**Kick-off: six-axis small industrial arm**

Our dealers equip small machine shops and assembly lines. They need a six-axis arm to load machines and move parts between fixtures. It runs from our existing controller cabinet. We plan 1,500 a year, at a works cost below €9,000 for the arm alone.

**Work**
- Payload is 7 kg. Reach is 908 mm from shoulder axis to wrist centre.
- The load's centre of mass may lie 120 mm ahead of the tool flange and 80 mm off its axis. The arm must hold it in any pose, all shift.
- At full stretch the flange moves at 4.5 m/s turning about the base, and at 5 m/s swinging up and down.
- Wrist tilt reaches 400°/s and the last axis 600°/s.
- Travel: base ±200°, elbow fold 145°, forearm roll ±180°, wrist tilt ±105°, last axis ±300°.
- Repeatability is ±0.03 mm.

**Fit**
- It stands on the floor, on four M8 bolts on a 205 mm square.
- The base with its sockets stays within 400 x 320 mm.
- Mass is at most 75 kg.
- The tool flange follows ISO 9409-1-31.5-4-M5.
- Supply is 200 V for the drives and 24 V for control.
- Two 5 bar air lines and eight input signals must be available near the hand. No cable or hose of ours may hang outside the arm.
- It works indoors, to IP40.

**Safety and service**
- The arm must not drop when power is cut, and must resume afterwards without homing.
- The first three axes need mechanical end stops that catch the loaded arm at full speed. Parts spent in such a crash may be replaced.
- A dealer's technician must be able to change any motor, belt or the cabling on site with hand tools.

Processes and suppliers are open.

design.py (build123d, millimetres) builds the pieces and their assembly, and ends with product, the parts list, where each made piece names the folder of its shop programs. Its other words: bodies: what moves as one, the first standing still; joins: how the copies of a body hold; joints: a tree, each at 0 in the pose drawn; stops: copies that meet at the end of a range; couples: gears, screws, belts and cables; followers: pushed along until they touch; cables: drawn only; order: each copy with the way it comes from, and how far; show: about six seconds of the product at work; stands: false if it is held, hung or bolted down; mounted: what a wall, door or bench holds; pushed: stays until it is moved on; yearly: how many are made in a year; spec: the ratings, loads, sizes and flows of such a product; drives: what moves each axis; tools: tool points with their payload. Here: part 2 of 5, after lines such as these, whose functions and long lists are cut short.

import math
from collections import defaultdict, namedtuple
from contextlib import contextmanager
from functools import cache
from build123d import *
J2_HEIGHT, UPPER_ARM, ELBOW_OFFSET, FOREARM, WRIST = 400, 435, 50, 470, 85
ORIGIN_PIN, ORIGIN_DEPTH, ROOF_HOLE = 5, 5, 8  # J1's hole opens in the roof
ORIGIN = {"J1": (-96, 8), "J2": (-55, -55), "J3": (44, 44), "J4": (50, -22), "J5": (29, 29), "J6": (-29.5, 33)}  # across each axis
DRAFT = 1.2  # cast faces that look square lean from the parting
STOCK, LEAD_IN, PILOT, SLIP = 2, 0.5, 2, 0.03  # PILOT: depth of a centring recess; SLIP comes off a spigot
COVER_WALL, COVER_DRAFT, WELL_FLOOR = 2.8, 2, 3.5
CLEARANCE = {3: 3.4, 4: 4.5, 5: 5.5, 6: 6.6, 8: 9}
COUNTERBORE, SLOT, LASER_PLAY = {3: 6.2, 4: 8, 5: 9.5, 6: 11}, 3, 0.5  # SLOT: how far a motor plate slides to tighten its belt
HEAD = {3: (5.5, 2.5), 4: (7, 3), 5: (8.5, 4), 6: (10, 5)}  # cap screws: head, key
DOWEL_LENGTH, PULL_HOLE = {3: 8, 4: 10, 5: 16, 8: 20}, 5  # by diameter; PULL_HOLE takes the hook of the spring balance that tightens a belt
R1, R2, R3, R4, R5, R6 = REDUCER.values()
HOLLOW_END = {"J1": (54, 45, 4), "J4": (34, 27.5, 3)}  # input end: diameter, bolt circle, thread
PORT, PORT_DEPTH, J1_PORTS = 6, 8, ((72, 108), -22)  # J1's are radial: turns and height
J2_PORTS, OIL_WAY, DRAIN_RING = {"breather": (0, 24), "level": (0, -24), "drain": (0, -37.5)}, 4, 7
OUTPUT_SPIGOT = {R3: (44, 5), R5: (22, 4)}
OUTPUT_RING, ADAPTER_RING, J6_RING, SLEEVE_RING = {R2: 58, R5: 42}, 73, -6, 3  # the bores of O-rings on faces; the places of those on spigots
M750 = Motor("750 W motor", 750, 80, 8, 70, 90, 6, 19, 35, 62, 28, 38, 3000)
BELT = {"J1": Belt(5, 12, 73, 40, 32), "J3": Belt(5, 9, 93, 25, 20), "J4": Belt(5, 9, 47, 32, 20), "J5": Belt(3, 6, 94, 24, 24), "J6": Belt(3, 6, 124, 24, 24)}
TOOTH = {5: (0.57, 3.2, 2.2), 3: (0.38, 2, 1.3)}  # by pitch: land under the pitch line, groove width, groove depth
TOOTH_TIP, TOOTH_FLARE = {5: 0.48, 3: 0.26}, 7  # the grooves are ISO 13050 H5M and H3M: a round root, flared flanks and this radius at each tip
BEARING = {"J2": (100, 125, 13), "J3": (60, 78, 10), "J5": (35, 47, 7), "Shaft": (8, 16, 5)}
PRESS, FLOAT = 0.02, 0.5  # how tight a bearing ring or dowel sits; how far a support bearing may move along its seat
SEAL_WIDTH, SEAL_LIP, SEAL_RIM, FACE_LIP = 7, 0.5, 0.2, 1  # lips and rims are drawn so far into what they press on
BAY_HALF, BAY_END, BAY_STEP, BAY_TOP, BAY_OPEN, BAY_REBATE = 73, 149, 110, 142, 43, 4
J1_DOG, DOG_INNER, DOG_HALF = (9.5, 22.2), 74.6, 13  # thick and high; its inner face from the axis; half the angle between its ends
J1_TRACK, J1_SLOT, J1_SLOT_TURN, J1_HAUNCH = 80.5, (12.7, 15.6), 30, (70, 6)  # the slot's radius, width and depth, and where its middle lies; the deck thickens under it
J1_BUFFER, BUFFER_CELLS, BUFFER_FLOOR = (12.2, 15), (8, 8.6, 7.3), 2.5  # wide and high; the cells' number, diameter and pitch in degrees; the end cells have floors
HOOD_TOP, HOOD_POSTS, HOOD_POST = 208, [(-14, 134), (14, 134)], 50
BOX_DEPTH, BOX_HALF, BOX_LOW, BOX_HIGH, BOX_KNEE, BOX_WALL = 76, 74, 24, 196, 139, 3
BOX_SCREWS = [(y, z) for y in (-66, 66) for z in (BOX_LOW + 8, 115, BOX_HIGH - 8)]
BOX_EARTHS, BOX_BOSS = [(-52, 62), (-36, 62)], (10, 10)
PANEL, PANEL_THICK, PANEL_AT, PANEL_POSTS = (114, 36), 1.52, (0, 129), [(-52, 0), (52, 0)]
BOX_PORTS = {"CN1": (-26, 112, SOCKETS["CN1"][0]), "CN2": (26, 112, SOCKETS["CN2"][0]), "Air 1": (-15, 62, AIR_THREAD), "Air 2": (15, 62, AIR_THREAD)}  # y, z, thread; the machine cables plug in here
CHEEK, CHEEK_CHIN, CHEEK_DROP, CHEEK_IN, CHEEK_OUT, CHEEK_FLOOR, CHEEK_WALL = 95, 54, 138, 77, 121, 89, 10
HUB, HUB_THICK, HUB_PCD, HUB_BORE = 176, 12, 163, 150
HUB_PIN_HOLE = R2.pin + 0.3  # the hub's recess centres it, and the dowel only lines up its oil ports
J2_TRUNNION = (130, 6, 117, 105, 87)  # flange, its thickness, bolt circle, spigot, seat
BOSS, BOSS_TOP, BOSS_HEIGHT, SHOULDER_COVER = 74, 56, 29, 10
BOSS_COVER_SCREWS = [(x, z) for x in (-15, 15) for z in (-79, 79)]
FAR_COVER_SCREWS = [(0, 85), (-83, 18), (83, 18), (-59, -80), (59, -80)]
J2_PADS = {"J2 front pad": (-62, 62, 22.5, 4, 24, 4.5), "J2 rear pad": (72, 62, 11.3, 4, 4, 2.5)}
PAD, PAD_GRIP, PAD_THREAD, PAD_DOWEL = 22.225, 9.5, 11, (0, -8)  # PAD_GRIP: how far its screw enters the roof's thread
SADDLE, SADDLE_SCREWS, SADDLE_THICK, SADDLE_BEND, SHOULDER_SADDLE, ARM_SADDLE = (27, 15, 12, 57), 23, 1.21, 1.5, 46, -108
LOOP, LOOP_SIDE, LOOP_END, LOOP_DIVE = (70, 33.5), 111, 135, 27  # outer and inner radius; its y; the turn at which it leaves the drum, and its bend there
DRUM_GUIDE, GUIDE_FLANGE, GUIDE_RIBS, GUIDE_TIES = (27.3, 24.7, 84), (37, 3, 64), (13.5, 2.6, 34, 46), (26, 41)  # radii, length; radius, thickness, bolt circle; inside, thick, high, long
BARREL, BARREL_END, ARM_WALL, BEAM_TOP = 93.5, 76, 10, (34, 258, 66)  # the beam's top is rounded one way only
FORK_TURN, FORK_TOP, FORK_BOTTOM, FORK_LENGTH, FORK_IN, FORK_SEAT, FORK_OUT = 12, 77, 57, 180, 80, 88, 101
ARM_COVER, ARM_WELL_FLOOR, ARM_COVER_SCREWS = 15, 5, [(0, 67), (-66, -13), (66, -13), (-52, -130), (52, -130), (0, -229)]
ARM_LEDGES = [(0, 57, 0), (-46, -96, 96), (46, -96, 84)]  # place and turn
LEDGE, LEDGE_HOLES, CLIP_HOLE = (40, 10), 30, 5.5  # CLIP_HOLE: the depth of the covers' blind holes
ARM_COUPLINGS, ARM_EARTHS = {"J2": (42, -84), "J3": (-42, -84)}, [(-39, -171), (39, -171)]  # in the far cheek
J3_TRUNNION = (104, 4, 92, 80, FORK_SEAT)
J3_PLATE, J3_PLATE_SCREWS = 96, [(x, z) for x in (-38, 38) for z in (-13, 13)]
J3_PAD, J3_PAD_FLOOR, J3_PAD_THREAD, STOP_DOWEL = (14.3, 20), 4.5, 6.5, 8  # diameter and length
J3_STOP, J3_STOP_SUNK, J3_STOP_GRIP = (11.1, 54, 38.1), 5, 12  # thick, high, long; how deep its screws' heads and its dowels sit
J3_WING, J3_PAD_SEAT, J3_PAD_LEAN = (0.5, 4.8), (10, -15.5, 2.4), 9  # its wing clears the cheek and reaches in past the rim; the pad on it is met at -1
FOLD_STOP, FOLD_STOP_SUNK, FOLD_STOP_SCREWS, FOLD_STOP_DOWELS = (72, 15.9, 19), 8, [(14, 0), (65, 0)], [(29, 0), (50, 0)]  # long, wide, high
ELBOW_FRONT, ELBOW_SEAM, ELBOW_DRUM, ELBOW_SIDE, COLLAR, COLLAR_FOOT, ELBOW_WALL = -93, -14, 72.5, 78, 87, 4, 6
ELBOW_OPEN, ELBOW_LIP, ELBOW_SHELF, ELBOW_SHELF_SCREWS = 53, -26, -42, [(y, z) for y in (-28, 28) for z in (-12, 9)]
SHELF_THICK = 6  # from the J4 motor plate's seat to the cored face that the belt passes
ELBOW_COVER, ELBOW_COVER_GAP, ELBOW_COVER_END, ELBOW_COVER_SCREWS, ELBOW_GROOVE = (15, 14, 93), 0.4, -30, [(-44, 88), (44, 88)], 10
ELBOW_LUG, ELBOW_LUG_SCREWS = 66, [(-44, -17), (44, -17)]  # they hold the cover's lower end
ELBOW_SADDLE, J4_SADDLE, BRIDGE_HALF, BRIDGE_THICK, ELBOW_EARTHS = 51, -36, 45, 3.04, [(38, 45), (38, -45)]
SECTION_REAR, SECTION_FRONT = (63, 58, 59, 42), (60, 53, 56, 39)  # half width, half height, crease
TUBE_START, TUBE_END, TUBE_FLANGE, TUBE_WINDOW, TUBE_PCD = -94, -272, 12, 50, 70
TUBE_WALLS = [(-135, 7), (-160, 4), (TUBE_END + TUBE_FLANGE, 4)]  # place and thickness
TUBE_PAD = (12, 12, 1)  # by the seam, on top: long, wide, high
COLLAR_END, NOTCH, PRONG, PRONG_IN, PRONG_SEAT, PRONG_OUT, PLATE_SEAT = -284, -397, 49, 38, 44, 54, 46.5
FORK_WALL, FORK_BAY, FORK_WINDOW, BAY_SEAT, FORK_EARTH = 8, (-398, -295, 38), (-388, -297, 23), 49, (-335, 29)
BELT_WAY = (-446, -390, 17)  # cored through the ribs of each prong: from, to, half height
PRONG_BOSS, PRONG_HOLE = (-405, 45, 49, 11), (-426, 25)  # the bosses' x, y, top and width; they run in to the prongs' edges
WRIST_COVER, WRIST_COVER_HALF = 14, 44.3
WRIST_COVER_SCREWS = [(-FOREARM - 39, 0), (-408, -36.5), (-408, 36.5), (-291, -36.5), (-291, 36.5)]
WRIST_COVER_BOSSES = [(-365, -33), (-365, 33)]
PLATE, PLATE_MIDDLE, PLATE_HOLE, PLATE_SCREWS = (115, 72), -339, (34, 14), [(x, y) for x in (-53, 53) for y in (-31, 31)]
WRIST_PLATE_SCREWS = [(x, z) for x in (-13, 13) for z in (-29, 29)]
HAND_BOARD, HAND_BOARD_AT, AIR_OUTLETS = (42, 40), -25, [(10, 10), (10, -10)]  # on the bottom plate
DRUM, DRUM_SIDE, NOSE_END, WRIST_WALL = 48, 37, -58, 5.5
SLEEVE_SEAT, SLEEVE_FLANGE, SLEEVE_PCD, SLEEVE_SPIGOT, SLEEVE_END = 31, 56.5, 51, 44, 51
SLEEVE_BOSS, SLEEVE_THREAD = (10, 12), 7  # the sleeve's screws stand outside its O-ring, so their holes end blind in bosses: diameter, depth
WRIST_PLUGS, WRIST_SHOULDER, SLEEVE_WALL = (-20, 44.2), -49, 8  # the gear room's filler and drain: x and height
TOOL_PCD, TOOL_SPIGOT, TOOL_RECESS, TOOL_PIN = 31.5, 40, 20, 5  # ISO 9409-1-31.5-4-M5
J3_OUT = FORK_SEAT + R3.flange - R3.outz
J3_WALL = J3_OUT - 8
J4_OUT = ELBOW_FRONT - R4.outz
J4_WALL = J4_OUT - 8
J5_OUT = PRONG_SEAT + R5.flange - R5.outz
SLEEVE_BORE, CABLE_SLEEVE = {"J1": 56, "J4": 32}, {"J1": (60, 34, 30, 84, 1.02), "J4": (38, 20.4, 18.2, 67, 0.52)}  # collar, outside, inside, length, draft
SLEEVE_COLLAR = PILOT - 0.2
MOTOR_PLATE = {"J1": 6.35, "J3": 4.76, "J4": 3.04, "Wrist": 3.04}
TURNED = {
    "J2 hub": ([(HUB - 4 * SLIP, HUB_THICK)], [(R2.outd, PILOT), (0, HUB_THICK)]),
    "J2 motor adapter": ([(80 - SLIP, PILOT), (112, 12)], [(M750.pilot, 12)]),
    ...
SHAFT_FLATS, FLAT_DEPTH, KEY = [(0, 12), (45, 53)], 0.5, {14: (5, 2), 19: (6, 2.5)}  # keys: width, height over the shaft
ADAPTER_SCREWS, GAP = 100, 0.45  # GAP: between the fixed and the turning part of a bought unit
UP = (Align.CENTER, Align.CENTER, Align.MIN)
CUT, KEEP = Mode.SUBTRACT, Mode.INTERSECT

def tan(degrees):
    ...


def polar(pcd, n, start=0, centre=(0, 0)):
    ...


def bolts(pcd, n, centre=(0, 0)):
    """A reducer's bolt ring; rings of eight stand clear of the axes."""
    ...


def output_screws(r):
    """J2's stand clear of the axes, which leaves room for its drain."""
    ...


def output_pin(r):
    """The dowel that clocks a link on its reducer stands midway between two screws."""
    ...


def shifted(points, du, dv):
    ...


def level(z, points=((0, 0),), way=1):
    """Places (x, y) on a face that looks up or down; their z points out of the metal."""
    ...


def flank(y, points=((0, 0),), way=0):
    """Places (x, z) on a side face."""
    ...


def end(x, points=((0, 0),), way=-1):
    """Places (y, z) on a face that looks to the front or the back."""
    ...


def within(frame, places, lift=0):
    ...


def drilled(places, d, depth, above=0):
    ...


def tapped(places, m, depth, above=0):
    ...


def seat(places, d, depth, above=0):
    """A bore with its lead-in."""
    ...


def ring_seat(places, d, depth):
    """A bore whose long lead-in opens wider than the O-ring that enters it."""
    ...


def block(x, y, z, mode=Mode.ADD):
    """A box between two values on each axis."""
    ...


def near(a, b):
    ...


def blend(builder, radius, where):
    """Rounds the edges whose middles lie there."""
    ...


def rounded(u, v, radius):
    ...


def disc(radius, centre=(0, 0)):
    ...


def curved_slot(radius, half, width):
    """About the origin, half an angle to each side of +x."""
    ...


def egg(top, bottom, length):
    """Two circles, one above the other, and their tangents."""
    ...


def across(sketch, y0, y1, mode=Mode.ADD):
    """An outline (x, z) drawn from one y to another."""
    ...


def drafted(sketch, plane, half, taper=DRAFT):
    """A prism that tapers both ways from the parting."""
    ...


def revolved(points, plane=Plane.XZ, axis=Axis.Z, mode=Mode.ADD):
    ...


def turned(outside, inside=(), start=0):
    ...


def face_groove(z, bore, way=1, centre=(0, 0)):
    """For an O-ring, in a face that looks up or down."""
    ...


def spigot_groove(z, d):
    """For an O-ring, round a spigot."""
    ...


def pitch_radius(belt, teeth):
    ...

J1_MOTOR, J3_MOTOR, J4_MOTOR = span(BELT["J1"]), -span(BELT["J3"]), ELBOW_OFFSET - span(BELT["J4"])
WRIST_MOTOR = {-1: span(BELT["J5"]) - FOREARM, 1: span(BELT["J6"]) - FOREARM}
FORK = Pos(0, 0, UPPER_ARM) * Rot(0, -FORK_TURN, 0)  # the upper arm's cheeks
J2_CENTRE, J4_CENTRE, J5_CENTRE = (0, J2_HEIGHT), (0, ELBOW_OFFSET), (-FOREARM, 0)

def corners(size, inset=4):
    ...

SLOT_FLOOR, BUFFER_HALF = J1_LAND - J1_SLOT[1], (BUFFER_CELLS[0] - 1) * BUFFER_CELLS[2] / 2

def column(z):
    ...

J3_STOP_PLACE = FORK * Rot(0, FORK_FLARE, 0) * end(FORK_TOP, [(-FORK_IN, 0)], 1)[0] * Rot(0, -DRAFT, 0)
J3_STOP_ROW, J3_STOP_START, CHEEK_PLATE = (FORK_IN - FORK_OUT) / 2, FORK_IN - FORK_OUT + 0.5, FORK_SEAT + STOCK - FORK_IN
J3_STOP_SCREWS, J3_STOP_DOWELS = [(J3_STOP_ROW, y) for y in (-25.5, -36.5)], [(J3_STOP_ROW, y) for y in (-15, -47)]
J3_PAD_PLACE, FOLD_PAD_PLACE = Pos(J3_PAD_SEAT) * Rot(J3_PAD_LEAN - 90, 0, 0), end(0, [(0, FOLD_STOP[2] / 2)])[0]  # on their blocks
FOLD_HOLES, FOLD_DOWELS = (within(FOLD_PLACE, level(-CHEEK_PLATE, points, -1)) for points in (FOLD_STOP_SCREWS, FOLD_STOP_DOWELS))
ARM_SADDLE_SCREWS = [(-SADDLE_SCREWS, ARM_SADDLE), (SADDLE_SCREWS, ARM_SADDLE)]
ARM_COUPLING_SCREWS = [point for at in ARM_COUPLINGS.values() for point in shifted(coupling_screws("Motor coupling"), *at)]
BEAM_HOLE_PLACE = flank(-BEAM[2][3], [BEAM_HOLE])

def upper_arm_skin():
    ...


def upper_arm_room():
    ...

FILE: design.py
@cache
def make_upper_arm():
    flange, _, pcd, spigot, _ = J3_TRUNNION
    with BuildPart() as arm:
        add(upper_arm_skin())
        add(upper_arm_room(), mode=CUT)
        for side in (-1, 1):
            drilled(flank(side * BARREL_END), 2 * BARREL + 4, 0, 10)
            block((-200, 200), (side * FORK_OUT, side * 150), (100, 600), CUT)
            tapped(within(FORK, flank(side * FORK_OUT, ARM_COVER_SCREWS)), 4, 8.5)
        seat(flank(-BARREL_END), R2.body, R2.depth + 1)
        tapped(flank(-BARREL_END, polar(R2.pcd, R2.n)), R2.m, 10.5)
        seat(flank(BARREL_END), BEARING["J2"][1] - 3 * PRESS, SEAL_WIDTH + BEARING["J2"][2])
        drilled(flank(BARREL_END, [ORIGIN["J2"]]), ORIGIN_PIN, ORIGIN_DEPTH)
        drilled(within(FORK, flank(FORK_SEAT + STOCK, [ORIGIN["J3"]])), ORIGIN_PIN, FORK_SEAT + STOCK - FORK_IN)
        tapped(BEAM_HOLE_PLACE, 5, 4, 1)
        drilled(within(FORK, flank(-FORK_SEAT)), R3.od + 2, 0, STOCK + 1)
        seat(within(FORK, flank(-FORK_SEAT)), R3.body, 9)
        tapped(within(FORK, flank(-FORK_SEAT, polar(R3.pcd, R3.n))), R3.m, FORK_SEAT - FORK_IN)
        drilled(within(FORK, flank(-FORK_SEAT, [(0, J3_MOTOR)])), J3_PLATE, 0, FORK_OUT - FORK_SEAT)
        tapped(within(FORK, flank(-FORK_SEAT, shifted(J3_PLATE_SCREWS, 0, J3_MOTOR))), 5, 9.5)
        drilled(within(FORK, flank(FORK_SEAT)), flange + 2, 0, STOCK + 1)
        seat(within(FORK, flank(FORK_SEAT)), spigot, 9)
        tapped(within(FORK, flank(FORK_SEAT, polar(pcd, 6))), 4, FORK_SEAT - FORK_IN)
        tapped(within(FORK, flank(FORK_SEAT + STOCK, ARM_SADDLE_SCREWS + ARM_EARTHS)), 4, 6.5)
        tapped(within(FORK, flank(FORK_SEAT + STOCK, ARM_COUPLING_SCREWS)), 3, 6.5)
        tapped(within(J3_STOP_PLACE, level(0, J3_STOP_SCREWS)), 5, 9.5)
        drilled(within(J3_STOP_PLACE, level(0, J3_STOP_DOWELS)), STOP_DOWEL - PRESS, J3_STOP_GRIP + 0.5)
        tapped(FOLD_HOLES, 5, CHEEK_PLATE)
        drilled(FOLD_DOWELS, STOP_DOWEL - PRESS, CHEEK_PLATE)
    return arm.part


# Elbow: parted down its middle

ELBOW_LEDGE, ELBOW_TOP, ELBOW_HOLE = (-76, 110), 108.5, OUTPUT_SPIGOT[R3][0]  # a seat for cable clips: its x and top; the height of its spot faces
ELBOW_TOP_HOLES = [(ELBOW_LEDGE[0], side * LEDGE_HOLES / 2) for side in (-1, 1)]
BRIDGE_TOP = ELBOW_OFFSET - SADDLE[1] / 2
BRIDGE_SEAT, BRIDGE_LUG, BRIDGE_SCREWS = BRIDGE_TOP - BRIDGE_THICK, 8, [(ELBOW_SADDLE, -BRIDGE_HALF), (ELBOW_SADDLE, BRIDGE_HALF)]
ELBOW_ORIGIN = Rot(0, -FORK_TURN, 0) * flank(ELBOW_SIDE, [ORIGIN["J3"]])[0]
ELBOW_PIN = [(x, -z) for x, z in output_pin(R3)]


def creased(section, inset=0):
    """The forearm's section (y, z): four crowned faces that meet in creases."""
    half, top, y, z = (size - inset for size in section)
    with BuildSketch() as sketch:
        with BuildLine():
            ThreePointArc((y, z), (0, top), (-y, z))
            ThreePointArc((-y, z), (-half, 0), (-y, -z))
            ThreePointArc((-y, -z), (0, -top), (y, -z))
            ThreePointArc((y, -z), (half, 0), (y, z))
        make_face()
        fillet(sketch.vertices(), 5)
    return sketch.sketch


def gusset(inset):
    with BuildSketch() as sketch:
        Polygon((ELBOW_FRONT + 1 + 2 * inset, 40), (ELBOW_FRONT + 1 + 2 * inset, -6), (-52 + inset, -48 + inset), (-20, 0), (-20, 40), align=None)
    return sketch.sketch


def drum(gap, half):
    """The elbow's drum, with a land from its top to the seam; with a gap, what the cover's edge follows."""
    radius = ELBOW_DRUM + gap
    with BuildSketch() as sketch:
        Circle(radius)
        with Locations(Rot(0, 0, -5)):
            Rectangle(12 - ELBOW_SEAM, radius, align=(Align.MAX, Align.MIN))
    return drafted(sketch.sketch, Plane.XZ, half)


@cache
def elbow_skin():
    face = ELBOW_SIDE + STOCK
    with BuildPart() as collars:
        revolved([(0, 50), (COLLAR + 8, 50), (COLLAR + 6, 60), (COLLAR, 71), (COLLAR - 0.5, face), (0, face)], Plane.XY, Axis.Y)
        blend(collars, 16, lambda p: near(p.Y, 71))
        mirror(about=Plane.XZ)
        across(disc(COLLAR + 8), -50, 50)
        add(drafted(rounded((-120, 20), (COLLAR_FOOT, 120), 1), Plane.XZ, 90), mode=KEEP)
    (x, top), (long, wide) = ELBOW_LEDGE, LEDGE
    with BuildPart() as seat_for_clips:
        add(drafted(rounded((x - wide / 2 - 0.5, x + wide / 2 + 0.5), (top - 8, top), 1), Plane.XZ, long / 2 + 1))
        extrude(rounded((x - wide / 2 - 1, x + wide / 2 + 1), (-long / 2 - 0.5, long / 2 + 0.5), wide / 2), amount=top + 1, mode=KEEP)
    with BuildPart() as skin:
        extrude(Plane.YZ.offset(-110) * Pos(*J4_CENTRE) * creased(SECTION_REAR), amount=120)
        add(seat_for_clips.part)
        add(collars.part)
        add(drafted(gusset(0), Plane.XZ, 58))
        add(drafted(rounded((ELBOW_FRONT - 3, ELBOW_SEAM + 3), (-90, 130), 1), Plane.XZ, 90), mode=KEEP)
        add(drum(0, face))
    return skin.part

@cache
def elbow_room():
    bearing, shoulder = BEARING["J3"][1], ELBOW_SIDE - SEAL_WIDTH - BEARING["J3"][2]
    with BuildPart() as room:
        extrude(Plane.YZ.offset(ELBOW_FRONT + 11) * Pos(*J4_CENTRE) * creased(SECTION_REAR, ELBOW_WALL), amount=85)
        across(disc(ELBOW_DRUM - 1 - ELBOW_WALL), 9 - ELBOW_SIDE, ELBOW_SIDE - 9)
        across(gusset(ELBOW_WALL), -51, 51)
        across(rounded((ELBOW_SEAM - 2, 100), (ELBOW_LIP, 78), 3), -ELBOW_OPEN, ELBOW_OPEN)
        across(disc(R3.body / 2 + 7), -J3_WALL + STOCK, -90, CUT)
        across(disc(bearing / 2 + 7), shoulder - 4, 90, CUT)
        for side in (-1, 1):
            block((ELBOW_SHELF - SHELF_THICK, ELBOW_SHELF - 1.5), (side * 19.5, side * 60), (-60, 22), CUT)
            extrude(Plane.YZ.offset(ELBOW_SHELF - 2) * rounded((side * 20.5, side * 35.5), (-20, 17), 7.4), amount=2 + STOCK, mode=CUT)
            extrude(Plane.YZ.offset(ELBOW_SEAM - 14) * rounded((side * 37, side * 62), (81, 106), 7), amount=30, mode=CUT)
            extrude(Plane.YZ.offset(ELBOW_LUG) * rounded((side * 38, side * 57), (-45, -10), 6), amount=-13, mode=CUT)
            extrude(Plane.XY.offset(BRIDGE_SEAT) * rounded((ELBOW_EARTHS[0][0] - 7, 80), (side * (BRIDGE_HALF - 7), side * 57), 5), amount=-BRIDGE_LUG, mode=CUT)
        for x, y in ELBOW_TOP_HOLES:
            extrude(Plane.XY.offset(ELBOW_TOP - 13) * rounded((ELBOW_FRONT, x + 5), (y - 5, y + 5), 4), amount=17, mode=CUT)
        across(disc(R3.body / 2 - 1), -J3_OUT - PILOT - STOCK, -90)
        across(disc(ELBOW_HOLE / 2 - STOCK), -30, -60)
        across(disc(bearing / 2 - 4), 40, 90)
        across(disc(bearing / 2 - STOCK), shoulder + STOCK, 90)
        extrude(Plane.YZ.offset(-110) * disc(R4.body / 2 - STOCK, J4_CENTRE), amount=35)
    return room.part


@cache
def make_elbow():
    with BuildPart() as elbow:
        add(elbow_skin())
        add(elbow_room(), mode=CUT)
        block((-120, ELBOW_FRONT), (-100, 100), (-100, 150), CUT)
        block((ELBOW_SEAM, 0), (-100, 100), (ELBOW_DRUM, 150), CUT)
        for side in (-1, 1):
            block((-120, 120), (side * ELBOW_SIDE, side * 100), (-100, 150), CUT)
            block((ELBOW_SHELF, ELBOW_SHELF + 3), (side * 20, side * 36), (-21, 18), CUT)
        drilled(flank(-ELBOW_SIDE), R3.body + 2, ELBOW_SIDE - J3_OUT - PILOT)
        drilled(flank(-J3_OUT - PILOT), R3.outd + 1, PILOT)
        seat(flank(-J3_OUT), ELBOW_HOLE, 11)
        drilled(flank(-J3_OUT, polar(R3.opcd, R3.on)), CLEARANCE[R3.om], 10)
        drilled(flank(-J3_OUT, ELBOW_PIN), R3.pin + PRESS, 10)
        drilled(flank(-J3_WALL, way=1), R3.opcd + 10, 0, 3)
        seat(flank(ELBOW_SIDE), BEARING["J3"][1] - 2 * PRESS, SEAL_WIDTH + BEARING["J3"][2])
        drilled([ELBOW_ORIGIN], ORIGIN_PIN, ORIGIN_DEPTH)
        drilled(end(ELBOW_FRONT, shifted([ORIGIN["J4"]], *J4_CENTRE)), ORIGIN_PIN, 12)
        tapped(end(ELBOW_LUG, ELBOW_LUG_SCREWS, 1), 4, 8)
        tapped(level(BRIDGE_SEAT, BRIDGE_SCREWS + ELBOW_EARTHS), 4, BRIDGE_LUG)
        seat(end(ELBOW_FRONT, [J4_CENTRE]), R4.body, 12)
        tapped(end(ELBOW_FRONT, polar(R4.pcd, R4.n, 0, J4_CENTRE)), R4.m, 9)
        tapped(end(ELBOW_SHELF, ELBOW_SHELF_SCREWS, 1), 4, SHELF_THICK)
        tapped(end(ELBOW_SEAM, ELBOW_COVER_SCREWS, 1), 4, 9)
        drilled(level(ELBOW_TOP, ELBOW_TOP_HOLES), 8, 0, 4)
        tapped(level(ELBOW_TOP, ELBOW_TOP_HOLES), 4, 7.5)
    return elbow.part


# Forearm tube: parted down its middle

# The fork's screws lie under its two plates, where a key reaches them with the wrist in place
TUBE_SCREWS, TUBE_DOWELS, DOWEL = polar(TUBE_PCD, 2, 60) + polar(TUBE_PCD, 2, 120), polar(TUBE_PCD - 6, 2), (5, DOWEL_LENGTH[5])
J4_RECESS = R4.od + 5


def tube(walls):
    share = [(x - TUBE_START) / (TUBE_END - TUBE_START) for x, _ in walls]
    with BuildPart() as part:
        loft([Plane.YZ.offset(x) * creased([a + (b - a) * t for a, b in zip(SECTION_REAR, SECTION_FRONT)], inset) for (x, inset), t in zip(walls, share)], ruled=True)
    return part.part


@cache
def forearm_tube_skin():
    with BuildPart() as skin:
        add(tube([(TUBE_START + 8, 0), (TUBE_END - 8, 0)]))
        long, wide, high = TUBE_PAD
        add(drafted(rounded((TUBE_START - long, TUBE_START + 6), (SECTION_REAR[1] - 4, SECTION_REAR[1] + high), 1), Plane.XZ, wide / 2))
        add(drafted(rounded((TUBE_END - 3, TUBE_START + 3), (-80, 80), 1), Plane.XZ, 80), mode=KEEP)
    return skin.part


@cache
def forearm_tube_room():
    with BuildPart() as room:
        add(tube([(J4_WALL - STOCK, TUBE_WALLS[0][1]), *TUBE_WALLS]))
        for x, d, length in ((TUBE_START + 20, J4_RECESS - 2 * STOCK, TUBE_START + 20 - J4_OUT - PILOT - STOCK), (J4_OUT + 10, SLEEVE_BORE["J4"] - 2 * STOCK, 30), (TUBE_END + 20, TUBE_WINDOW, 40)):
            extrude(Plane.YZ.offset(x) * disc(d / 2), amount=-length)
        for point in bolts(R4.opcd, R4.on):  # the way in for the reducer's screws
            extrude(Plane.YZ.offset(TUBE_END + 20) * disc(5, point), amount=-40)
    return room.part


@cache
def make_forearm_tube():
    with BuildPart() as part:
        add(forearm_tube_skin())
        add(forearm_tube_room(), mode=CUT)
        block((TUBE_END, TUBE_START), (-80, 80), (-80, 80), KEEP)
        drilled(end(TUBE_START, way=1), J4_RECESS, TUBE_START - J4_OUT - PILOT)
        seat(end(J4_OUT + PILOT, way=1), R4.outd, PILOT)
        drilled(end(J4_OUT, way=1), CABLE_SLEEVE["J4"][0] + 0.4, PILOT)
        drilled(end(J4_OUT, way=1), SLEEVE_BORE["J4"], 11)
        drilled(end(J4_OUT, bolts(R4.opcd, R4.on), 1), CLEARANCE[R4.om], 10)
        drilled(end(J4_OUT, output_pin(R4), 1), R4.pin + PRESS, 10)
        drilled(end(J4_WALL), R4.opcd + 8, 0, 3)
        drilled(end(TUBE_START, [ORIGIN["J4"]], 1), ORIGIN_PIN, ORIGIN_DEPTH)
        tapped(end(TUBE_END, TUBE_SCREWS), 6, TUBE_FLANGE)
        drilled(end(TUBE_END, TUBE_DOWELS), DOWEL[0] - PRESS, TUBE_FLANGE)
    return part.part


# Forearm fork: parted down its middle

PRONG_TAPER, FORK_HOLE, PLUG_HOLE, FORK_BAY_CORNER = 4.5, 52, 11, 6
PLATE_START, PLATE_END = NOTCH - 2, PLATE_MIDDLE + PLATE[0] / 2 + 0.5
PRONG_BOSS_HOLES = level(PRONG_BOSS[2] - PRONG_BOSS[1] * tan(DRAFT), [(PRONG_BOSS[0], side * PRONG_BOSS[1]) for side in (-1, 1)])
J5_HOLDER_SCREWS = polar(R5.pcd, 4, 45)


@cache
def forearm_fork_skin():
    with BuildSketch() as outline:
        with Locations((-FOREARM / 2 - 100, 0)):
            SlotCenterToCenter(FOREARM - 200, 2 * PRONG)
    with BuildPart() as collar:
        extrude(Plane.YZ.offset(TUBE_END + 10) * creased(SECTION_FRONT), amount=-30)
        add(drafted(rounded((COLLAR_END - 2, 0), (-80, 80), 1), Plane.XZ, 80), mode=KEEP)
    x, y, top, wide = PRONG_BOSS
    with BuildPart() as boss:
        add(drafted(rounded((x - wide / 2, x + wide / 2), (top - 12, top), 0.5 + PRONG_OUT * tan(DRAFT)), Plane.XZ, PRONG_OUT))
        extrude(rounded((x - wide / 2, x + wide / 2), (-y - wide / 2 + 1, y + wide / 2 - 1), wide / 2 - 0.1), amount=top, mode=KEEP)
    with BuildPart() as skin:
        add(drafted(outline.sketch, Plane.XZ, PRONG_OUT + STOCK, PRONG_TAPER))
        add(boss.part)
        add(collar.part)
        add(drafted(rounded((-600, TUBE_END + 3), (-80, 80), 1), Plane.XZ, 80), mode=KEEP)
        extrude(Plane.XY.offset(-60) * rounded((-600, NOTCH), (-PRONG_IN, PRONG_IN), 3), amount=120, mode=CUT)
    return skin.part


@cache
def forearm_fork_room():
    with BuildPart() as room:
        extrude(Plane.YZ.offset(NOTCH + 6) * rounded((6.5 - BAY_SEAT, BAY_SEAT - 6.5), (-40, 40), 9), amount=TUBE_END - FORK_WALL - STOCK - NOTCH - 6)
        across(rounded(FORK_WINDOW[:2], (-FORK_WINDOW[2], FORK_WINDOW[2]), 3), -60, 60)
        across(rounded((-315, FORK_WINDOW[1]), (0, FORK_EARTH[1] + 4), 3), -30, -60)  # for the earth wire
        extrude(Plane.XY.offset(-60) * rounded((-387, -292), (-26, 26), 3), amount=120)
        extrude(Plane.YZ.offset(TUBE_END + 20) * disc(FORK_HOLE / 2 - STOCK), amount=-40)
        for side in (-1, 1):
            across(rounded((FORK_BAY[0] + STOCK, FORK_BAY[1] - STOCK), (STOCK - FORK_BAY[2], FORK_BAY[2] - STOCK), FORK_BAY_CORNER - STOCK), side * (BAY_SEAT + STOCK), side * 60)
            across(rounded((-430, -403), (-29, 29), 6), side * (PRONG_SEAT + STOCK), side * 60)
            across(rounded(BELT_WAY[:2], (-BELT_WAY[2], BELT_WAY[2]), 3), side * (BAY_SEAT + STOCK), side * 60)
            across(disc(R5.body / 2 - STOCK, J5_CENTRE), side * 30, side * 60)
            across(disc(R5.od / 2 - STOCK, J5_CENTRE), side * (PRONG_SEAT + STOCK), side * 60)
    return room.part


@cache
def make_forearm_fork():
    with BuildPart() as fork:
        add(forearm_fork_skin())
        add(forearm_fork_room(), mode=CUT)
        block((TUBE_END, 0), (-80, 80), (-80, 80), CUT)
        for side in (-1, 1):
            block((-600, COLLAR_END), (side * PRONG_OUT, side * 80), (-80, 80), CUT)
            block((PLATE_START, PLATE_END), (-80, 80), (side * PLATE_SEAT, side * 80), CUT)
            across(rounded(FORK_BAY[:2], (-FORK_BAY[2], FORK_BAY[2]), FORK_BAY_CORNER), side * BAY_SEAT, side * 60, CUT)
            tapped(flank(side * BAY_SEAT, shifted(WRIST_PLATE_SCREWS, WRIST_MOTOR[side], 0) + [FORK_EARTH] * (side < 0)), 4, 7.5)
            drilled(flank(side * PRONG_OUT, [J5_CENTRE]), R5.od + 1, PRONG_OUT - PRONG_SEAT)
            seat(flank(side * PRONG_SEAT, [J5_CENTRE]), R5.body, 7)
            tapped(flank(side * PRONG_OUT, WRIST_COVER_SCREWS), 4, 9)
            tapped(level(side * PLATE_SEAT, shifted(PLATE_SCREWS, PLATE_MIDDLE, 0), side), 3, 7)
        tapped(flank(-PRONG_SEAT, bolts(R5.pcd, R5.n, J5_CENTRE)), R5.m, PRONG_SEAT - PRONG_IN)
        tapped(flank(PRONG_SEAT, shifted(J5_HOLDER_SCREWS, *J5_CENTRE)), R5.m, PRONG_SEAT - PRONG_IN)
        drilled(flank(PRONG_OUT, shifted([ORIGIN["J5"]], *J5_CENTRE)), ORIGIN_PIN, PRONG_OUT - PRONG_IN)
        tapped(flank(PRONG_SEAT + STOCK, [PRONG_HOLE]), 3, PRONG_SEAT + STOCK - PRONG_IN)
        tapped(PRONG_BOSS_HOLES, 3, 4, 1)
        drilled(end(TUBE_END, way=1), FORK_HOLE, 11)
        drilled(end(TUBE_END - FORK_WALL), TUBE_PCD + 11, 0, 3)
        drilled(end(TUBE_END, TUBE_SCREWS, 1), CLEARANCE[6], 10)
        drilled(end(TUBE_END, TUBE_DOWELS, 1), DOWEL[0] + PRESS, 10)
        drilled(end(NOTCH, TUBE_SCREWS), PLUG_HOLE, 7)  # a driver carries each screw straight in
    return fork.part


# Wrist housing: parted through the flange's axis

WRIST_PORTS = [level(way * WRIST_PLUGS[1], [(WRIST_PLUGS[0], 0)], way)[0] for way in (-1, 1)]


@cache
def wrist_housing_skin():
    with BuildSketch() as outline:
        Circle(DRUM)
        Polygon((-12, DRUM - 2), (WRIST_SHOULDER, 41), (WRIST_SHOULDER, -41), (-12, 2 - DRUM), align=None)
    with BuildPart() as skin:
        add(drafted(outline.sketch, Plane.XZ, DRUM_SIDE + STOCK))
        extrude(Plane.YZ * disc(R6.od / 2), amount=NOSE_END - 10)
        add(drafted(rounded((NOSE_END - 2.5, 80), (-80, 80), 1), Plane.XZ, 50), mode=KEEP)
    return skin.part


@cache
def wrist_housing_room():
    with BuildPart() as room:
        across(disc(DRUM - 7), WRIST_WALL + STOCK - J5_OUT, SLEEVE_SEAT - SLEEVE_WALL)
        for point in polar(SLEEVE_PCD, 4, 45):
            across(disc(SLEEVE_BOSS[0] / 2, point), SLEEVE_SEAT - SLEEVE_BOSS[1], SLEEVE_SEAT, CUT)
        extrude(Plane.YZ.offset(-80) * disc(R6.body / 2 - STOCK), amount=48)
        across(disc(R5.body / 2 - 1), -J5_OUT - PILOT - STOCK, -50)
        across(disc(SLEEVE_SPIGOT / 2 - STOCK), 0, 50)
        across(disc(OUTPUT_SPIGOT[R5][0] / 2 - STOCK), 0, -50)
    return room.part


@cache
def make_wrist_housing():
    with BuildPart() as wrist:
        add(wrist_housing_skin())
        add(wrist_housing_room(), mode=CUT)
        block((NOSE_END, 80), (-DRUM_SIDE, DRUM_SIDE), (-80, 80), KEEP)
        drilled(flank(-DRUM_SIDE), R5.body + 2, DRUM_SIDE - J5_OUT - PILOT)
        drilled(flank(-J5_OUT - PILOT), R5.outd + 1, PILOT)
        seat(flank(-J5_OUT), OUTPUT_SPIGOT[R5][0], WRIST_WALL + STOCK + 1)
        drilled(flank(-J5_OUT, bolts(R5.opcd, R5.on)), CLEARANCE[R5.om], 8)
        drilled(flank(-J5_OUT, output_pin(R5)), R5.pin - PRESS, 8)
        drilled(flank(DRUM_SIDE, [ORIGIN["J5"]]) + end(WRIST_SHOULDER, [ORIGIN["J6"]]), ORIGIN_PIN, ORIGIN_DEPTH)
        tapped(WRIST_PORTS, PORT, 11, 2)
        drilled(flank(DRUM_SIDE), SLEEVE_FLANGE + 1, DRUM_SIDE - SLEEVE_SEAT)
        ring_seat(flank(SLEEVE_SEAT), SLEEVE_SPIGOT, SLEEVE_BOSS[1] + 1)
        drilled(flank(WRIST_WALL - J5_OUT, way=1), R5.opcd + 9, 0, 3)
        tapped(flank(SLEEVE_SEAT, polar(SLEEVE_PCD, 4, 45)), 3, SLEEVE_THREAD)
        ring_seat(end(NOSE_END), R6.body, R6.depth + 1)
        tapped(end(NOSE_END, bolts(R6.pcd, R6.n)), R6.m, 7)
    return wrist.part


# Covers: each lies with its rim on z = 0 and leaves its mould along +z. A cover is its skin less its room and its wells.


def dome(outline, wall, height, crown, run, edge, sweep=0):
    """A crowned lid over an outline; with a wall, the room inside it."""
    rim = height - crown - wall
    with BuildPart() as part:
        extrude(outline(wall), amount=rim, taper=COVER_DRAFT)
        extrude(part.faces().sort_by(Axis.Z)[-1], amount=crown, taper=math.degrees(math.atan((run - wall) / crown)))
        blend(part, edge - wall, lambda p: near(p.Z, rim))
        if sweep:
            fillet(part.edges().group_by(Axis.Z)[-1], sweep - wall)
    return part.part


def bosses(points, d, height):
    """Screw bosses, left standing in a room."""
    with Locations(*points):
        Cone(d / 2, d / 2 + height * tan(COVER_DRAFT), height, align=UP, mode=CUT)


def wells(points, m, height, floor=WELL_FLOOR):
    with BuildPart() as part:
        with Locations(*points):
            Cone(CLEARANCE[m] / 2, CLEARANCE[m] / 2 + floor * tan(1), floor, align=UP)
        with Locations(*[(x, y, floor) for x, y in points]):
            Cone(HEAD[m][0] / 2 + 0.4, HEAD[m][0] / 2 + 0.4 + height * tan(COVER_DRAFT), height, align=UP)
    return part.part


def ledge(x, y, turn, inset, low, top):
    """A raised seat for a user's cable clip."""
    length, width = (size / 2 - inset for size in LEDGE)
    extrude(Pos(x, y, low) * Rot(0, 0, turn) * rounded((-length, length), (-width, width), width - 1), amount=top - low, taper=3)


def slots(points, d, low, height, draft):
    """Drafted slots along y, for screws in a plate that slides."""
    for x, y in points:
        extrude(Plane.XY.offset(low) * rounded((x - d / 2, x + d / 2), (y - (d + SLOT) / 2, y + (d + SLOT) / 2), d / 2 - 0.05), amount=height, taper=-draft)


def cover(skin, room, holes):
    with BuildPart() as part:
        add(skin)
        add(room, mode=CUT)
        if holes:
            add(holes, mode=CUT)
    return part.part


def shoulder_cover_outline(inset):
    with BuildSketch() as sketch:
        add(egg(CHEEK - 0.3 - inset, CHEEK_CHIN - 0.3 - inset, CHEEK_DROP))
        with BuildSketch(mode=KEEP):
            add(disc(84 - inset, (0, -64)))
            add(rounded((-120, 120), (-64, 120), 1))
        fillet(sketch.vertices().filter_by(lambda v: v.Y < -100 and abs(v.X) > 20), 26 - inset)
    return sketch.sketch


def shoulder_dome(wall):
    return dome(shoulder_cover_outline, wall, SHOULDER_COVER, 1.5, 19, 6)


@cache
def boss_cover_forms():
    flare, foot = (BOSS - BOSS_TOP) / 2, SHOULDER_COVER - 1
    with BuildPart() as skin:
        add(shoulder_dome(0))
        revolved([(0, foot), (BOSS / 2, foot), (BOSS / 2 - flare, BOSS_HEIGHT), (0, BOSS_HEIGHT)])
        fillet(skin.edges().group_by(Axis.Z)[-1], 2.5)
        blend(skin, 3, lambda p: near(p.Z, SHOULDER_COVER) and math.hypot(p.X, p.Y) < BOSS / 2)
        ledge(0, BOSS_COVER_SCREWS[-1][1], 0, -1.5, 6, SHOULDER_COVER + 1.5)
        with Locations(*[(x, y, SHOULDER_COVER - 1) for x, y in BOSS_COVER_SCREWS if y < 0]):
            Cone(6.5, 5, 2, align=UP)
    with BuildPart() as room:
        add(shoulder_dome(COVER_WALL))
        revolved([(0, foot - 3), (BOSS / 2 - 1.7, foot - 3), (BOSS / 2 - flare - 1.8, BOSS_HEIGHT - COVER_WALL), (0, BOSS_HEIGHT - COVER_WALL)])
        bosses(BOSS_COVER_SCREWS, 10, 15)
        with Locations((0, 0, 16)):
            Cone(11, 11.6, 15, align=UP, mode=CUT)
    with BuildPart() as holes:
        add(wells(BOSS_COVER_SCREWS, 3, 12))
        revolved([(0, 16), (4.3, 16), (4.4, 18.5), (8.6, 18.5), (9.1, BOSS_HEIGHT + 1), (0, BOSS_HEIGHT + 1)])  # round the grease nipple
    return skin.part, room.part, holes.part


@cache
def shoulder_cover_forms():
    with BuildPart() as room:
        add(shoulder_dome(COVER_WALL))
        bosses(FAR_COVER_SCREWS, 15, 15)
    return shoulder_dome(0), room.part, wells(FAR_COVER_SCREWS, 4, 12)


@cache
def arm_cover_forms():
    def lid(wall):
        return dome(lambda inset: egg(FORK_TOP - 0.7 - inset, FORK_BOTTOM - 0.7 - inset, FORK_LENGTH), wall, ARM_COVER, 4.5, 34, 6, 200)

    clips, floor = [point for x, y, turn in ARM_LEDGES for point in polar(LEDGE_HOLES, 2, turn, (x, y))], ARM_COVER - CLIP_HOLE
    with BuildPart() as skin:
        add(lid(0))
        for place in ARM_LEDGES:
            ledge(*place, 0, 10, ARM_COVER + 0.3)
    with BuildPart() as room:
        add(lid(COVER_WALL))
        for place in ARM_LEDGES:
            ledge(*place, 2.5, 7, ARM_COVER - 2.5)
        bosses(ARM_COVER_SCREWS, 15, 16)
        bosses([(x, y, floor - 2.5) for x, y in clips], 7, 8)
    with BuildPart() as holes:
        add(wells(ARM_COVER_SCREWS, 4, 14, ARM_WELL_FLOOR))
        with Locations(*[(x, y, floor) for x, y in clips]):
            Cone(1.4, 1.6, 8, align=UP)
    return skin.part, room.part, holes.part


@cache
def wrist_cover_forms():
    def outline(inset):
        return Pos(-FOREARM, 0) * Rot(0, 0, 90) * egg(WRIST_COVER_HALF - inset, WRIST_COVER_HALF - inset, 260)

    def lid(wall):
        back, top = COLLAR_END - 0.5 - wall, WRIST_COVER - wall
        with BuildSketch() as plan:  # it sinks toward the collar
            Polygon((-600, -1), (back, -1), (back - 0.3, top - 6), (back - 35, top + 1), (-600, top + 1), align=None)
            fillet(plan.vertices().sort_by(Axis.X)[-2], 3.5 - wall)
        with BuildPart() as part:
            add(dome(outline, wall, WRIST_COVER, 3, 26, 7, 200))
            across(plan.sketch, -60, 60, KEEP)
        return part.part

    with BuildPart() as skin:
        add(lid(0))
        with Locations(*[(x, y, 10) for x, y in WRIST_COVER_BOSSES]):
            Cone(6, 5, WRIST_COVER + 2 - 10, align=UP)
    with BuildPart() as room:
        add(lid(COVER_WALL))
        bosses([(x, y, WRIST_COVER - CLIP_HOLE - 0.8) for x, y in WRIST_COVER_BOSSES], 8, 8)
        bosses(WRIST_COVER_SCREWS, 14, 16)
    with BuildPart() as holes:
        add(wells(WRIST_COVER_SCREWS, 4, 14))
        with Locations(*[(x, y, WRIST_COVER + 2 - CLIP_HOLE) for x, y in WRIST_COVER_BOSSES]):
            Cone(1.6, 1.8, 8, align=UP)
    return skin.part, room.part, holes.part


ELBOW_COVER_PLACE = Plane((ELBOW_SEAM, 0, 0), (0, 1, 0), (1, 0, 0)).location


@cache
def elbow_cover_forms():
    """Its x runs across the elbow and its y up; the room takes in the elbow's drum, which its edge follows closely."""
    x, z, radius = ELBOW_COVER
    _, top, crease, low = SECTION_REAR

    def hood(wall):
        crown, drop, hub = z + radius - wall, (top - low) * (70 / crease) ** 2, Axis((0, z, x - ELBOW_SEAM), (1, 0, 0))
        with BuildSketch(Plane.XY.offset(x - ELBOW_SEAM)) as section:
            with BuildLine():
                arc = ThreePointArc((-70, crown - drop), (0, crown), (70, crown - drop))
                Polyline(arc @ 1, (70, z), (-70, z), arc @ 0)
            make_face()
        with BuildSketch(Plane.XZ.offset(-150)) as plan:
            Polygon((wall - 61, 0), (61 - wall, 0), (57 - wall, 130), (wall - 57, 130), align=None)
        with BuildSketch(Plane.YZ.offset(-80)) as profile:
            Polygon((ELBOW_COVER_END + wall - 4, 0), (150, 0), (150, 130), (ELBOW_COVER_END + wall, 130), align=None)
        start = section.sketch.rotate(hub, COVER_DRAFT)
        with BuildPart() as part:
            revolve(start, hub, 130)
            extrude(start, amount=40, dir=(0, tan(COVER_DRAFT), -1))
            extrude(plan.sketch, amount=300, dir=(0, -1, 0), mode=KEEP)
            fillet([e for e in part.edges() if min(math.hypot(v.Y - z, v.Z - hub.position.Z) for v in e.vertices()) > radius / 2 and e.vertices()[0].X * e.vertices()[-1].X > 0], 5 - wall)
            extrude(profile.sketch, amount=160, dir=(1, 0, 0), mode=KEEP)
        return part.part

    def grooves(width, low, taper):
        with BuildPart() as part:
            for u, v in ELBOW_COVER_SCREWS:
                extrude(Plane.XY.offset(low) * rounded((u - width / 2, u + width / 2), (v - width / 2, v + 30), width / 2 - 0.1), amount=100, taper=taper)
        return part.part

    with BuildPart() as room:
        add(hood(COVER_WALL))
        add(grooves(ELBOW_GROOVE - 1 + 2 * COVER_WALL, 0, -1), mode=CUT)
        add(ELBOW_COVER_PLACE.inverse() * drum(ELBOW_COVER_GAP, ELBOW_SIDE))
        bosses([(u, v, ELBOW_LUG - ELBOW_SEAM) for u, v in ELBOW_LUG_SCREWS], 13, 40)
    with BuildPart() as holes:
        add(Pos(0, 0, ELBOW_LUG - ELBOW_SEAM) * wells(ELBOW_LUG_SCREWS, 4, 35))
        add(grooves(ELBOW_GROOVE - 1, WELL_FLOOR, -1))
        with Locations(*ELBOW_COVER_SCREWS):
            Cylinder(CLEARANCE[4] / 2, WELL_FLOOR, align=UP)
    return hood(0), room.part, holes.part


HOOD_FOOT = BAY_STEP + 0.6
HOOD_SEAT = BAY_TOP + MOTOR_PLATE["J1"] + HOOD_POST - HOOD_FOOT


@cache
def motor_cover_forms():
    """The room takes in the base's column. The hood is located by the base; its slots follow the motor's plate."""
    half, height = BAY_HALF - BAY_STEP * tan(DRAFT), HOOD_TOP - HOOD_FOOT

    def hood(wall):
        with BuildPart() as part:
            extrude(rounded((wall - half, half - wall), (40, half + BAY_END - BAY_HALF - wall), 8 - wall), amount=height - wall, taper=1)
            fillet(part.edges().group_by(Axis.Z)[-1], 4 - wall)
        return part.part

    with BuildPart() as room:
        add(hood(COVER_WALL))
        for x, y in HOOD_POSTS:
            extrude(Plane.XY.offset(HOOD_SEAT) * rounded((x - 6.2, x + 6.2), (y - 6.2 - SLOT / 2, y + 20), 6), amount=12, taper=-COVER_DRAFT, mode=CUT)
        Cone(column(HOOD_FOOT) + 0.8, column(HOOD_TOP + 5) + 0.8, height + 5, align=UP)
    with BuildPart() as holes:
        slots(HOOD_POSTS, CLEARANCE[4], HOOD_SEAT, WELL_FLOOR, 1)
        slots(HOOD_POSTS, HEAD[4][0] + 0.8, HOOD_SEAT + WELL_FLOOR, 10, COVER_DRAFT)
    return hood(0), room.part, holes.part


BOX_STUDS, BOX_POSTS = (level(BOX_DEPTH - BOX_WALL - BOX_BOSS[1], points, -1) for points in (BOX_EARTHS, shifted(PANEL_POSTS, *PANEL_AT)))

@cache
def connector_box_forms():
    """Its x runs across the base and its y up."""
    def box(wall):
        with BuildPart() as part:
            with BuildSketch():
                with Locations((0, (BOX_LOW + BOX_HIGH) / 2)):
                    Rectangle(2 * (BOX_HALF - wall), BOX_HIGH - BOX_LOW - 2 * wall)
            extrude(amount=BOX_DEPTH - wall, taper=3)
            drop = wall * 1.3
            with BuildSketch(Plane.YZ.offset(-90)) as slope:
                Polygon((BOX_HIGH + 10 - drop, 0), (BOX_KNEE - drop, BOX_DEPTH), (BOX_KNEE - drop, 100), (BOX_HIGH + 20, 100), align=None)
            extrude(slope.sketch, amount=180, dir=(1, 0, 0), mode=CUT)
            fillet([e for e in part.edges() if max(v.Z for v in e.vertices()) > 1], 6 - wall)
        return part.part

    def grooves(width, low):
        with BuildPart() as part:
            for u, v in BOX_SCREWS:
                side, below, above = math.copysign(1, u), 20 * (v < BOX_LOW + 10), 20 * (v > BOX_HIGH - 10)  # those in the corners are open two ways
                extrude(Plane.XY.offset(low) * rounded((u - side * width / 2, u + side * 20), (v - width / 2 - below, v + width / 2 + above), width / 2 - 0.1), amount=BOX_DEPTH, taper=-1.5)
        return part.part

    taps = [place.position for place in BOX_STUDS + BOX_POSTS]
    with BuildPart() as room:
        add(box(BOX_WALL))
        add(grooves(8.4 + 2 * BOX_WALL, 0), mode=CUT)
        bosses(taps, BOX_BOSS[0], BOX_BOSS[1] + 1)
        with Locations(*taps):  # cored for the tap drill
            Cone(1.55, 1.25, 9, align=UP)
    with BuildPart() as holes:
        add(grooves(8.4, WELL_FLOOR))
        with Locations(*BOX_SCREWS):
            Cone(CLEARANCE[4] / 2, CLEARANCE[4] / 2 + 0.2, WELL_FLOOR, align=UP)
        for y, z, d in BOX_PORTS.values():
            with Locations((y, z, BOX_DEPTH - BOX_WALL)):
                Cone(d / 2 + 0.2, d / 2 + 0.4, BOX_WALL + 1, align=UP)
    return box(0), room.part, holes.part


def sleeve_forms(joint):
    """It lines a hollow reducer."""
    collar, outside, inside, length, draft = CABLE_SLEEVE[joint]
    taper = length * tan(draft)
    with BuildPart() as skin:
        revolved([(0, 0), (collar / 2, 0), (collar / 2 - 0.05, SLEEVE_COLLAR), (outside / 2, SLEEVE_COLLAR), (outside / 2 - taper, length), (0, length)])
    with BuildPart() as room:
        revolved([(0, 0), (inside / 2 + 1, 0), (inside / 2, 1), (inside / 2 - taper, length), (0, length)])
    return skin.part, room.part, None


@cache
def buffer_forms():
    """It is moulded with its floors uppermost, and fits either end of J1's slot.."""
    (wide, high), (count, d, pitch) = J1_BUFFER, BUFFER_CELLS
    cells = [polar(2 * J1_TRACK, 1, k * pitch - BUFFER_HALF, (-J1_TRACK, 0))[0] for k in range(count)]
    with BuildPart() as skin:
        extrude(Pos(-J1_TRACK, 0) * curved_slot(J1_TRACK, BUFFER_HALF, wide), amount=high, taper=0.6)
    with BuildPart() as room:
        for points, depth in ((cells[1:-1], high), (cells[::count - 1], high - BUFFER_FLOOR)):
            with Locations(*points):
                Cone(d / 2, d / 2 - depth * tan(0.6), depth, align=UP)
        with Locations(*cells[::count - 1]):
            Cone(CLEARANCE[3] / 2 + high * tan(1), CLEARANCE[3] / 2, high, align=UP)
    return skin.part, room.part, None


GUIDE_SCREWS = polar(GUIDE_FLANGE[2], 4)[2:] + polar(GUIDE_FLANGE[2], 1)


@cache
def loop_guide_forms():
    """The drum of the J2 loop stands on the motor's back."""
    (outside, inside, length), (rim, thick, _), (gap, rib, high, long) = DRUM_GUIDE, GUIDE_FLANGE, GUIDE_RIBS
    with BuildPart() as skin:
        extrude(disc(rim) & rounded((-50, 50), (-50, outside + 2), 1), amount=thick, taper=COVER_DRAFT)
        Cone(outside, outside - length * tan(1.02), length, align=UP)
        for side in (-1, 1):
            extrude(rounded((side * gap, side * (gap + rib)), (10, high), 1), amount=long, taper=0.52)
    with BuildPart() as room:
        Cone(inside, inside - length * tan(1.02), length, align=UP)
        extrude(Rot(0, 0, LOOP_END + 90) * rounded((10, 50), (-9, 9), 1), amount=14, taper=COVER_DRAFT)  # for the encoder's plug
    with BuildPart() as holes:
        with Locations(*GUIDE_SCREWS):
            Cone(CLEARANCE[4] / 2, CLEARANCE[4] / 2 + 0.1, thick, align=UP)
    return skin.part, room.part, holes.part


@cache
def make_j2_loop_guide():
    return cover(*loop_guide_forms())


@cache
def make_j1_buffer():
    return cover(*buffer_forms())


@cache
def make_j1_cable_sleeve():
    return cover(*sleeve_forms("J1"))


@cache
def make_j4_cable_sleeve():
    return cover(*sleeve_forms("J4"))


@cache
def make_boss_cover():
    return cover(*boss_cover_forms())


@cache
def make_shoulder_cover():
    return cover(*shoulder_cover_forms())


@cache
def make_arm_cover():
    return cover(*arm_cover_forms())


@cache
def make_wrist_cover():
    return cover(*wrist_cover_forms())


@cache
def make_elbow_cover():
    return cover(*elbow_cover_forms())


@cache
def make_motor_cover():
    return cover(*motor_cover_forms())


@cache
def make_connector_box():
    with BuildPart() as box:
        add(cover(*connector_box_forms()))
        tapped(BOX_STUDS + BOX_POSTS, 4, 7)  # two earth studs, on bare metal, and the panel's posts
    return box.part


# Turned pieces


def lathe_work(name):
    turned(*TURNED[name])


def length_of(name):
    return TURNED[name][0][-1][1]


def bolted(places, m, depth, sunk=0):
    """Clearance holes, with counterbores if the heads are sunk."""
    drilled(places, CLEARANCE[m], depth)
    if sunk:
        drilled(places, COUNTERBORE[m], sunk)


HUB_SCREWS, HUB_SUNK, TOOL_SCREWS, TOOL_SUNK, TOOL_DEPTH = polar(HUB_PCD, 8, 22.5), 6.5, polar(TOOL_PCD, 4, 45), 3.2, 8
TOOL_RIM = TURNED["Tool flange"][0][0][1]


@cache
def make_j2_hub():
    with BuildPart() as hub:
        lathe_work("J2 hub")
        bolted(level(HUB_THICK, output_screws(R2)), R2.om, HUB_THICK)
        bolted(level(HUB_THICK, HUB_SCREWS), 6, HUB_THICK, HUB_SUNK)
        tapped(level(HUB_THICK, BOSS_COVER_SCREWS), 3, 8)
        drilled(level(HUB_THICK, output_pin(R2)), HUB_PIN_HOLE, HUB_THICK)
        tapped(level(HUB_THICK, [(0, 0), *J2_PORTS.values()]), PORT, HUB_THICK - PILOT)  # nipple, breather, level and drain
    return hub.part


@cache
def make_j2_motor_adapter():
    top = length_of("J2 motor adapter")
    with BuildPart() as adapter:
        lathe_work("J2 motor adapter")
        bolted(level(top, polar(ADAPTER_SCREWS, 4)), 5, top)
        tapped(level(top, polar(M750.pcd, 4, 45)), M750.m, top - PILOT)
        face_groove(top, ADAPTER_RING)
    return adapter.part


def trunnion(name, sizes, m):
    with BuildPart() as part:
        lathe_work(name)
        bolted(level(0, polar(sizes[2], 6), -1), m, sizes[1])
        tapped(level(0, polar(sizes[2], 2, 90), -1), m, sizes[1])  # two screws in these jack it out
    return part.part


@cache
def make_j2_trunnion():
    return trunnion("J2 trunnion", J2_TRUNNION, 5)


@cache
def make_j3_trunnion():
    return trunnion("J3 trunnion", J3_TRUNNION, 4)


SLEEVE_START, SLEEVE_RIM = SLEEVE_END - length_of("Wrist sleeve"), TURNED["Wrist sleeve"][0][1][1]


@cache
def make_wrist_sleeve():
    with BuildPart() as sleeve:
        lathe_work("Wrist sleeve")
        bolted(level(SLEEVE_RIM, polar(SLEEVE_PCD, 4, 45)), 3, SLEEVE_START + SLEEVE_RIM - SLEEVE_SEAT)
        spigot_groove(SLEEVE_RING, SLEEVE_SPIGOT)
    return sleeve.part


@cache
def make_j5_bearing_holder():
    """It draws off with its bearing and uncovers the sleeve's screws.."""
    top = length_of("J5 bearing holder")
    with BuildPart() as holder:
        lathe_work("J5 bearing holder")
        bolted(level(top, J5_HOLDER_SCREWS), R5.m, R5.flange)
        tapped(level(top, polar(R5.pcd, 2, 90)), R5.m, R5.flange)  # two screws in these jack it out
    return holder.part


def drive_face(d, start, stop):
    """A key on the larger shafts, a flat on the smaller; both look along +x."""
    if d in KEY:
        block((0, d / 2 + KEY[d][1]), (-KEY[d][0] / 2, KEY[d][0] / 2), (start, stop))
    else:
        block((d / 2 - FLAT_DEPTH, d), (-d, d), (start, stop), CUT)


@cache
def make_cross_shaft():
    with BuildPart() as shaft:
        lathe_work("Cross shaft")
        for flat in SHAFT_FLATS:
            drive_face(BEARING["Shaft"][0], *flat)
    return shaft.part


@cache
def make_tool_flange():
    """The face is ISO 9409-1-31.5-4-M5."""
    top = length_of("Tool flange")
    with BuildPart() as flange:
        lathe_work("Tool flange")
        bolted(level(TOOL_RIM, bolts(R6.opcd, R6.on)), R6.om, TOOL_RIM, TOOL_SUNK)
        drilled(level(TOOL_RIM, output_pin(R6)), R6.pin - PRESS, TOOL_RIM)
        tapped(level(top, TOOL_SCREWS), 5, TOOL_DEPTH)
        drilled(level(top, polar(TOOL_PCD, 1)), TOOL_PIN, TOOL_DEPTH)
    return flange.part


def pad(name):
    _, _, high, along, aside, floor = J2_PADS[name]
    with BuildPart() as part:
        Cylinder(PAD / 2, 2 * high, align=UP)
        split(bisect_by=Plane((0, 0, high), z_dir=(-tan(along), -tan(aside), 1)), keep=Keep.BOTTOM)
        bolted(level(floor), 5, floor)
        drilled(level(floor), COUNTERBORE[6], 0, 2 * high)
        drilled(level(0, [PAD_DOWEL], -1), 3.1, DOWEL_LENGTH[3] / 2 + 0.5)
    return part.part


@cache
def make_j2_front_pad():
    return pad("J2 front pad")


@cache
def make_j2_rear_pad():
    return pad("J2 rear pad")


def groove_centre(belt, teeth):
    land, width, depth = TOOTH[belt.pitch]
    return pitch_radius(belt, teeth) - land - depth + width / 2


def groove_flank(belt, teeth):
    """One side of the groove that looks along +x: where its root, its straight flank and its tip radius end, and the middle of the land beyond."""
    (land, width, _), tip = TOOTH[belt.pitch], TOOTH_TIP[belt.pitch]
    rim, centre = pitch_radius(belt, teeth) - land, Vector(groove_centre(belt, teeth), 0)
    along, aside = (Vector(1, 0).rotate(Axis.Z, TOOTH_FLARE + turn) for turn in (0, 90))
    root, offset = centre + aside * width / 2, centre.dot(aside) + width / 2 + tip
    tip_centre = aside * offset + along * math.sqrt((rim - tip) ** 2 - offset ** 2)
    return root, tip_centre - aside * tip, tip_centre.normalized() * rim, Vector(rim, 0).rotate(Axis.Z, 180 / teeth)


def toothed(belt, teeth):
    """A pulley's section."""
    upper, tip = groove_flank(belt, teeth)[:3], TOOTH_TIP[belt.pitch]
    points = [Vector(p.X, -p.Y) for p in upper[::-1]] + list(upper) + [Vector(upper[2].X, -upper[2].Y).rotate(Axis.Z, 360 / teeth)]
    with BuildSketch() as section:
        with BuildLine():
            for k in range(teeth):
                a, b, c, d, e, f, g = (p.rotate(Axis.Z, k * 360 / teeth) for p in points)
                RadiusArc(a, b, -tip)
                Line(b, c)
                RadiusArc(c, d, TOOTH[belt.pitch][1] / 2)
                Line(d, e)
                RadiusArc(e, f, -tip)
                RadiusArc(f, g, -f.length)
        make_face()
    return section.sketch


def hollow_pulley(joint):
    name, (_, pcd, m) = joint + " pulley", HOLLOW_END[joint]
    with BuildPart() as pulley:
        lathe_work(name)
        blank, width = TURNED[name][0][0]
        extrude(disc(blank) - toothed(BELT[joint], BELT[joint].driven), amount=width, mode=CUT)
        bolted(level(0, polar(pcd, 6), -1), m, length_of(name) - PILOT)
    return pulley.part


@cache
def make_j1_pulley():
    return hollow_pulley("J1")


@cache
def make_j4_pulley():
    return hollow_pulley("J4")


@cache
def make_j3_stop():
    (thick, high, long), (edge, reach) = J3_STOP, J3_WING
    with BuildPart() as stop:
        block((J3_STOP_START, J3_STOP_START + long), (-high, 0), (-reach, thick))
        block((-long, edge), (-high, 0), (-reach, 0), CUT)
        with Locations(J3_PAD_PLACE * Pos(edge - J3_PAD_SEAT[0], 0, 0)):  # the pad's seat
            Box(long, long, long, align=(Align.MIN, Align.CENTER, Align.MIN), mode=CUT)
        tapped([J3_PAD_PLACE], 3, J3_PAD_THREAD)
        bolted(level(thick, J3_STOP_SCREWS), 5, thick, J3_STOP_SUNK)
        drilled(level(thick, J3_STOP_DOWELS), STOP_DOWEL + PRESS, thick)
    return stop.part


@cache
def make_j3_fold_stop():
    long, wide, high = FOLD_STOP
    with BuildPart() as stop:
        block((0, long), (-wide / 2, wide / 2), (0, high))
        tapped([FOLD_PAD_PLACE], 3, J3_PAD_THREAD)
        bolted(level(high, FOLD_STOP_SCREWS), 5, high, FOLD_STOP_SUNK)
        drilled(level(high, FOLD_STOP_DOWELS), STOP_DOWEL + PRESS, high)
    return stop.part


@cache
def make_j3_pad():
    d, long = J3_PAD
    with BuildPart() as part:
        Cylinder(d / 2, long, align=UP)
        bolted(level(long), 3, long, long - J3_PAD_FLOOR)
    return part.part


@cache
def make_j3_fold_pad():
    """It has its block's section, and the cheek keeps it from turning.."""
    (_, wide, high), long = FOLD_STOP, J3_PAD[1]
    with BuildPart() as part:
        Box(wide, high, long, align=UP)
        bolted(level(long), 3, long, long - J3_PAD_FLOOR)
    return part.part


@cache
def make_j1_stop_dog():
    """Its ends point to J1's axis.."""
    thick, high = J1_DOG
    inner, outer = (radius * tan(DOG_HALF) for radius in (DOG_INNER, DOG_INNER + thick))
    with BuildPart() as dog:
        with BuildSketch():
            Polygon((-inner, 0), (inner, 0), (outer, thick), (-outer, thick), align=None)
        extrude(amount=high)
    return dog.part


# Sheet pieces: an outline, round holes (places, diameter), slots (places, width, turn) and threads (places, size)

Flat = namedtuple("Flat", "thick outline holes slots threads", defaults=((), (), ()))
HAND_BOARD_SCREWS = shifted(corners(HAND_BOARD), HAND_BOARD_AT, 0)


def centred(size, radius):
    with BuildSketch() as sketch:
        Rectangle(*size)
        if radius:
            fillet(sketch.vertices(), radius)
    return sketch.sketch


def motor_plate(thick, outline, motor, screws, m, turn, threads=()):
    """A spring balance pulls it by two holes, each between two slots; J1's is pulled by its posts."""
    pairs = [] if threads else [screws[:2], screws[2:]] if turn else [screws[::2], screws[1::2]]
    pulls = [([((a[0] + b[0]) / 2, (a[1] + b[1]) / 2)], PULL_HOLE) for a, b in pairs]
    return Flat(thick, outline, [([(0, 0)], motor.pilot + LASER_PLAY), *pulls], [(screws, CLEARANCE[m], turn)], [(polar(motor.pcd, 4, 45), motor.m), *threads])
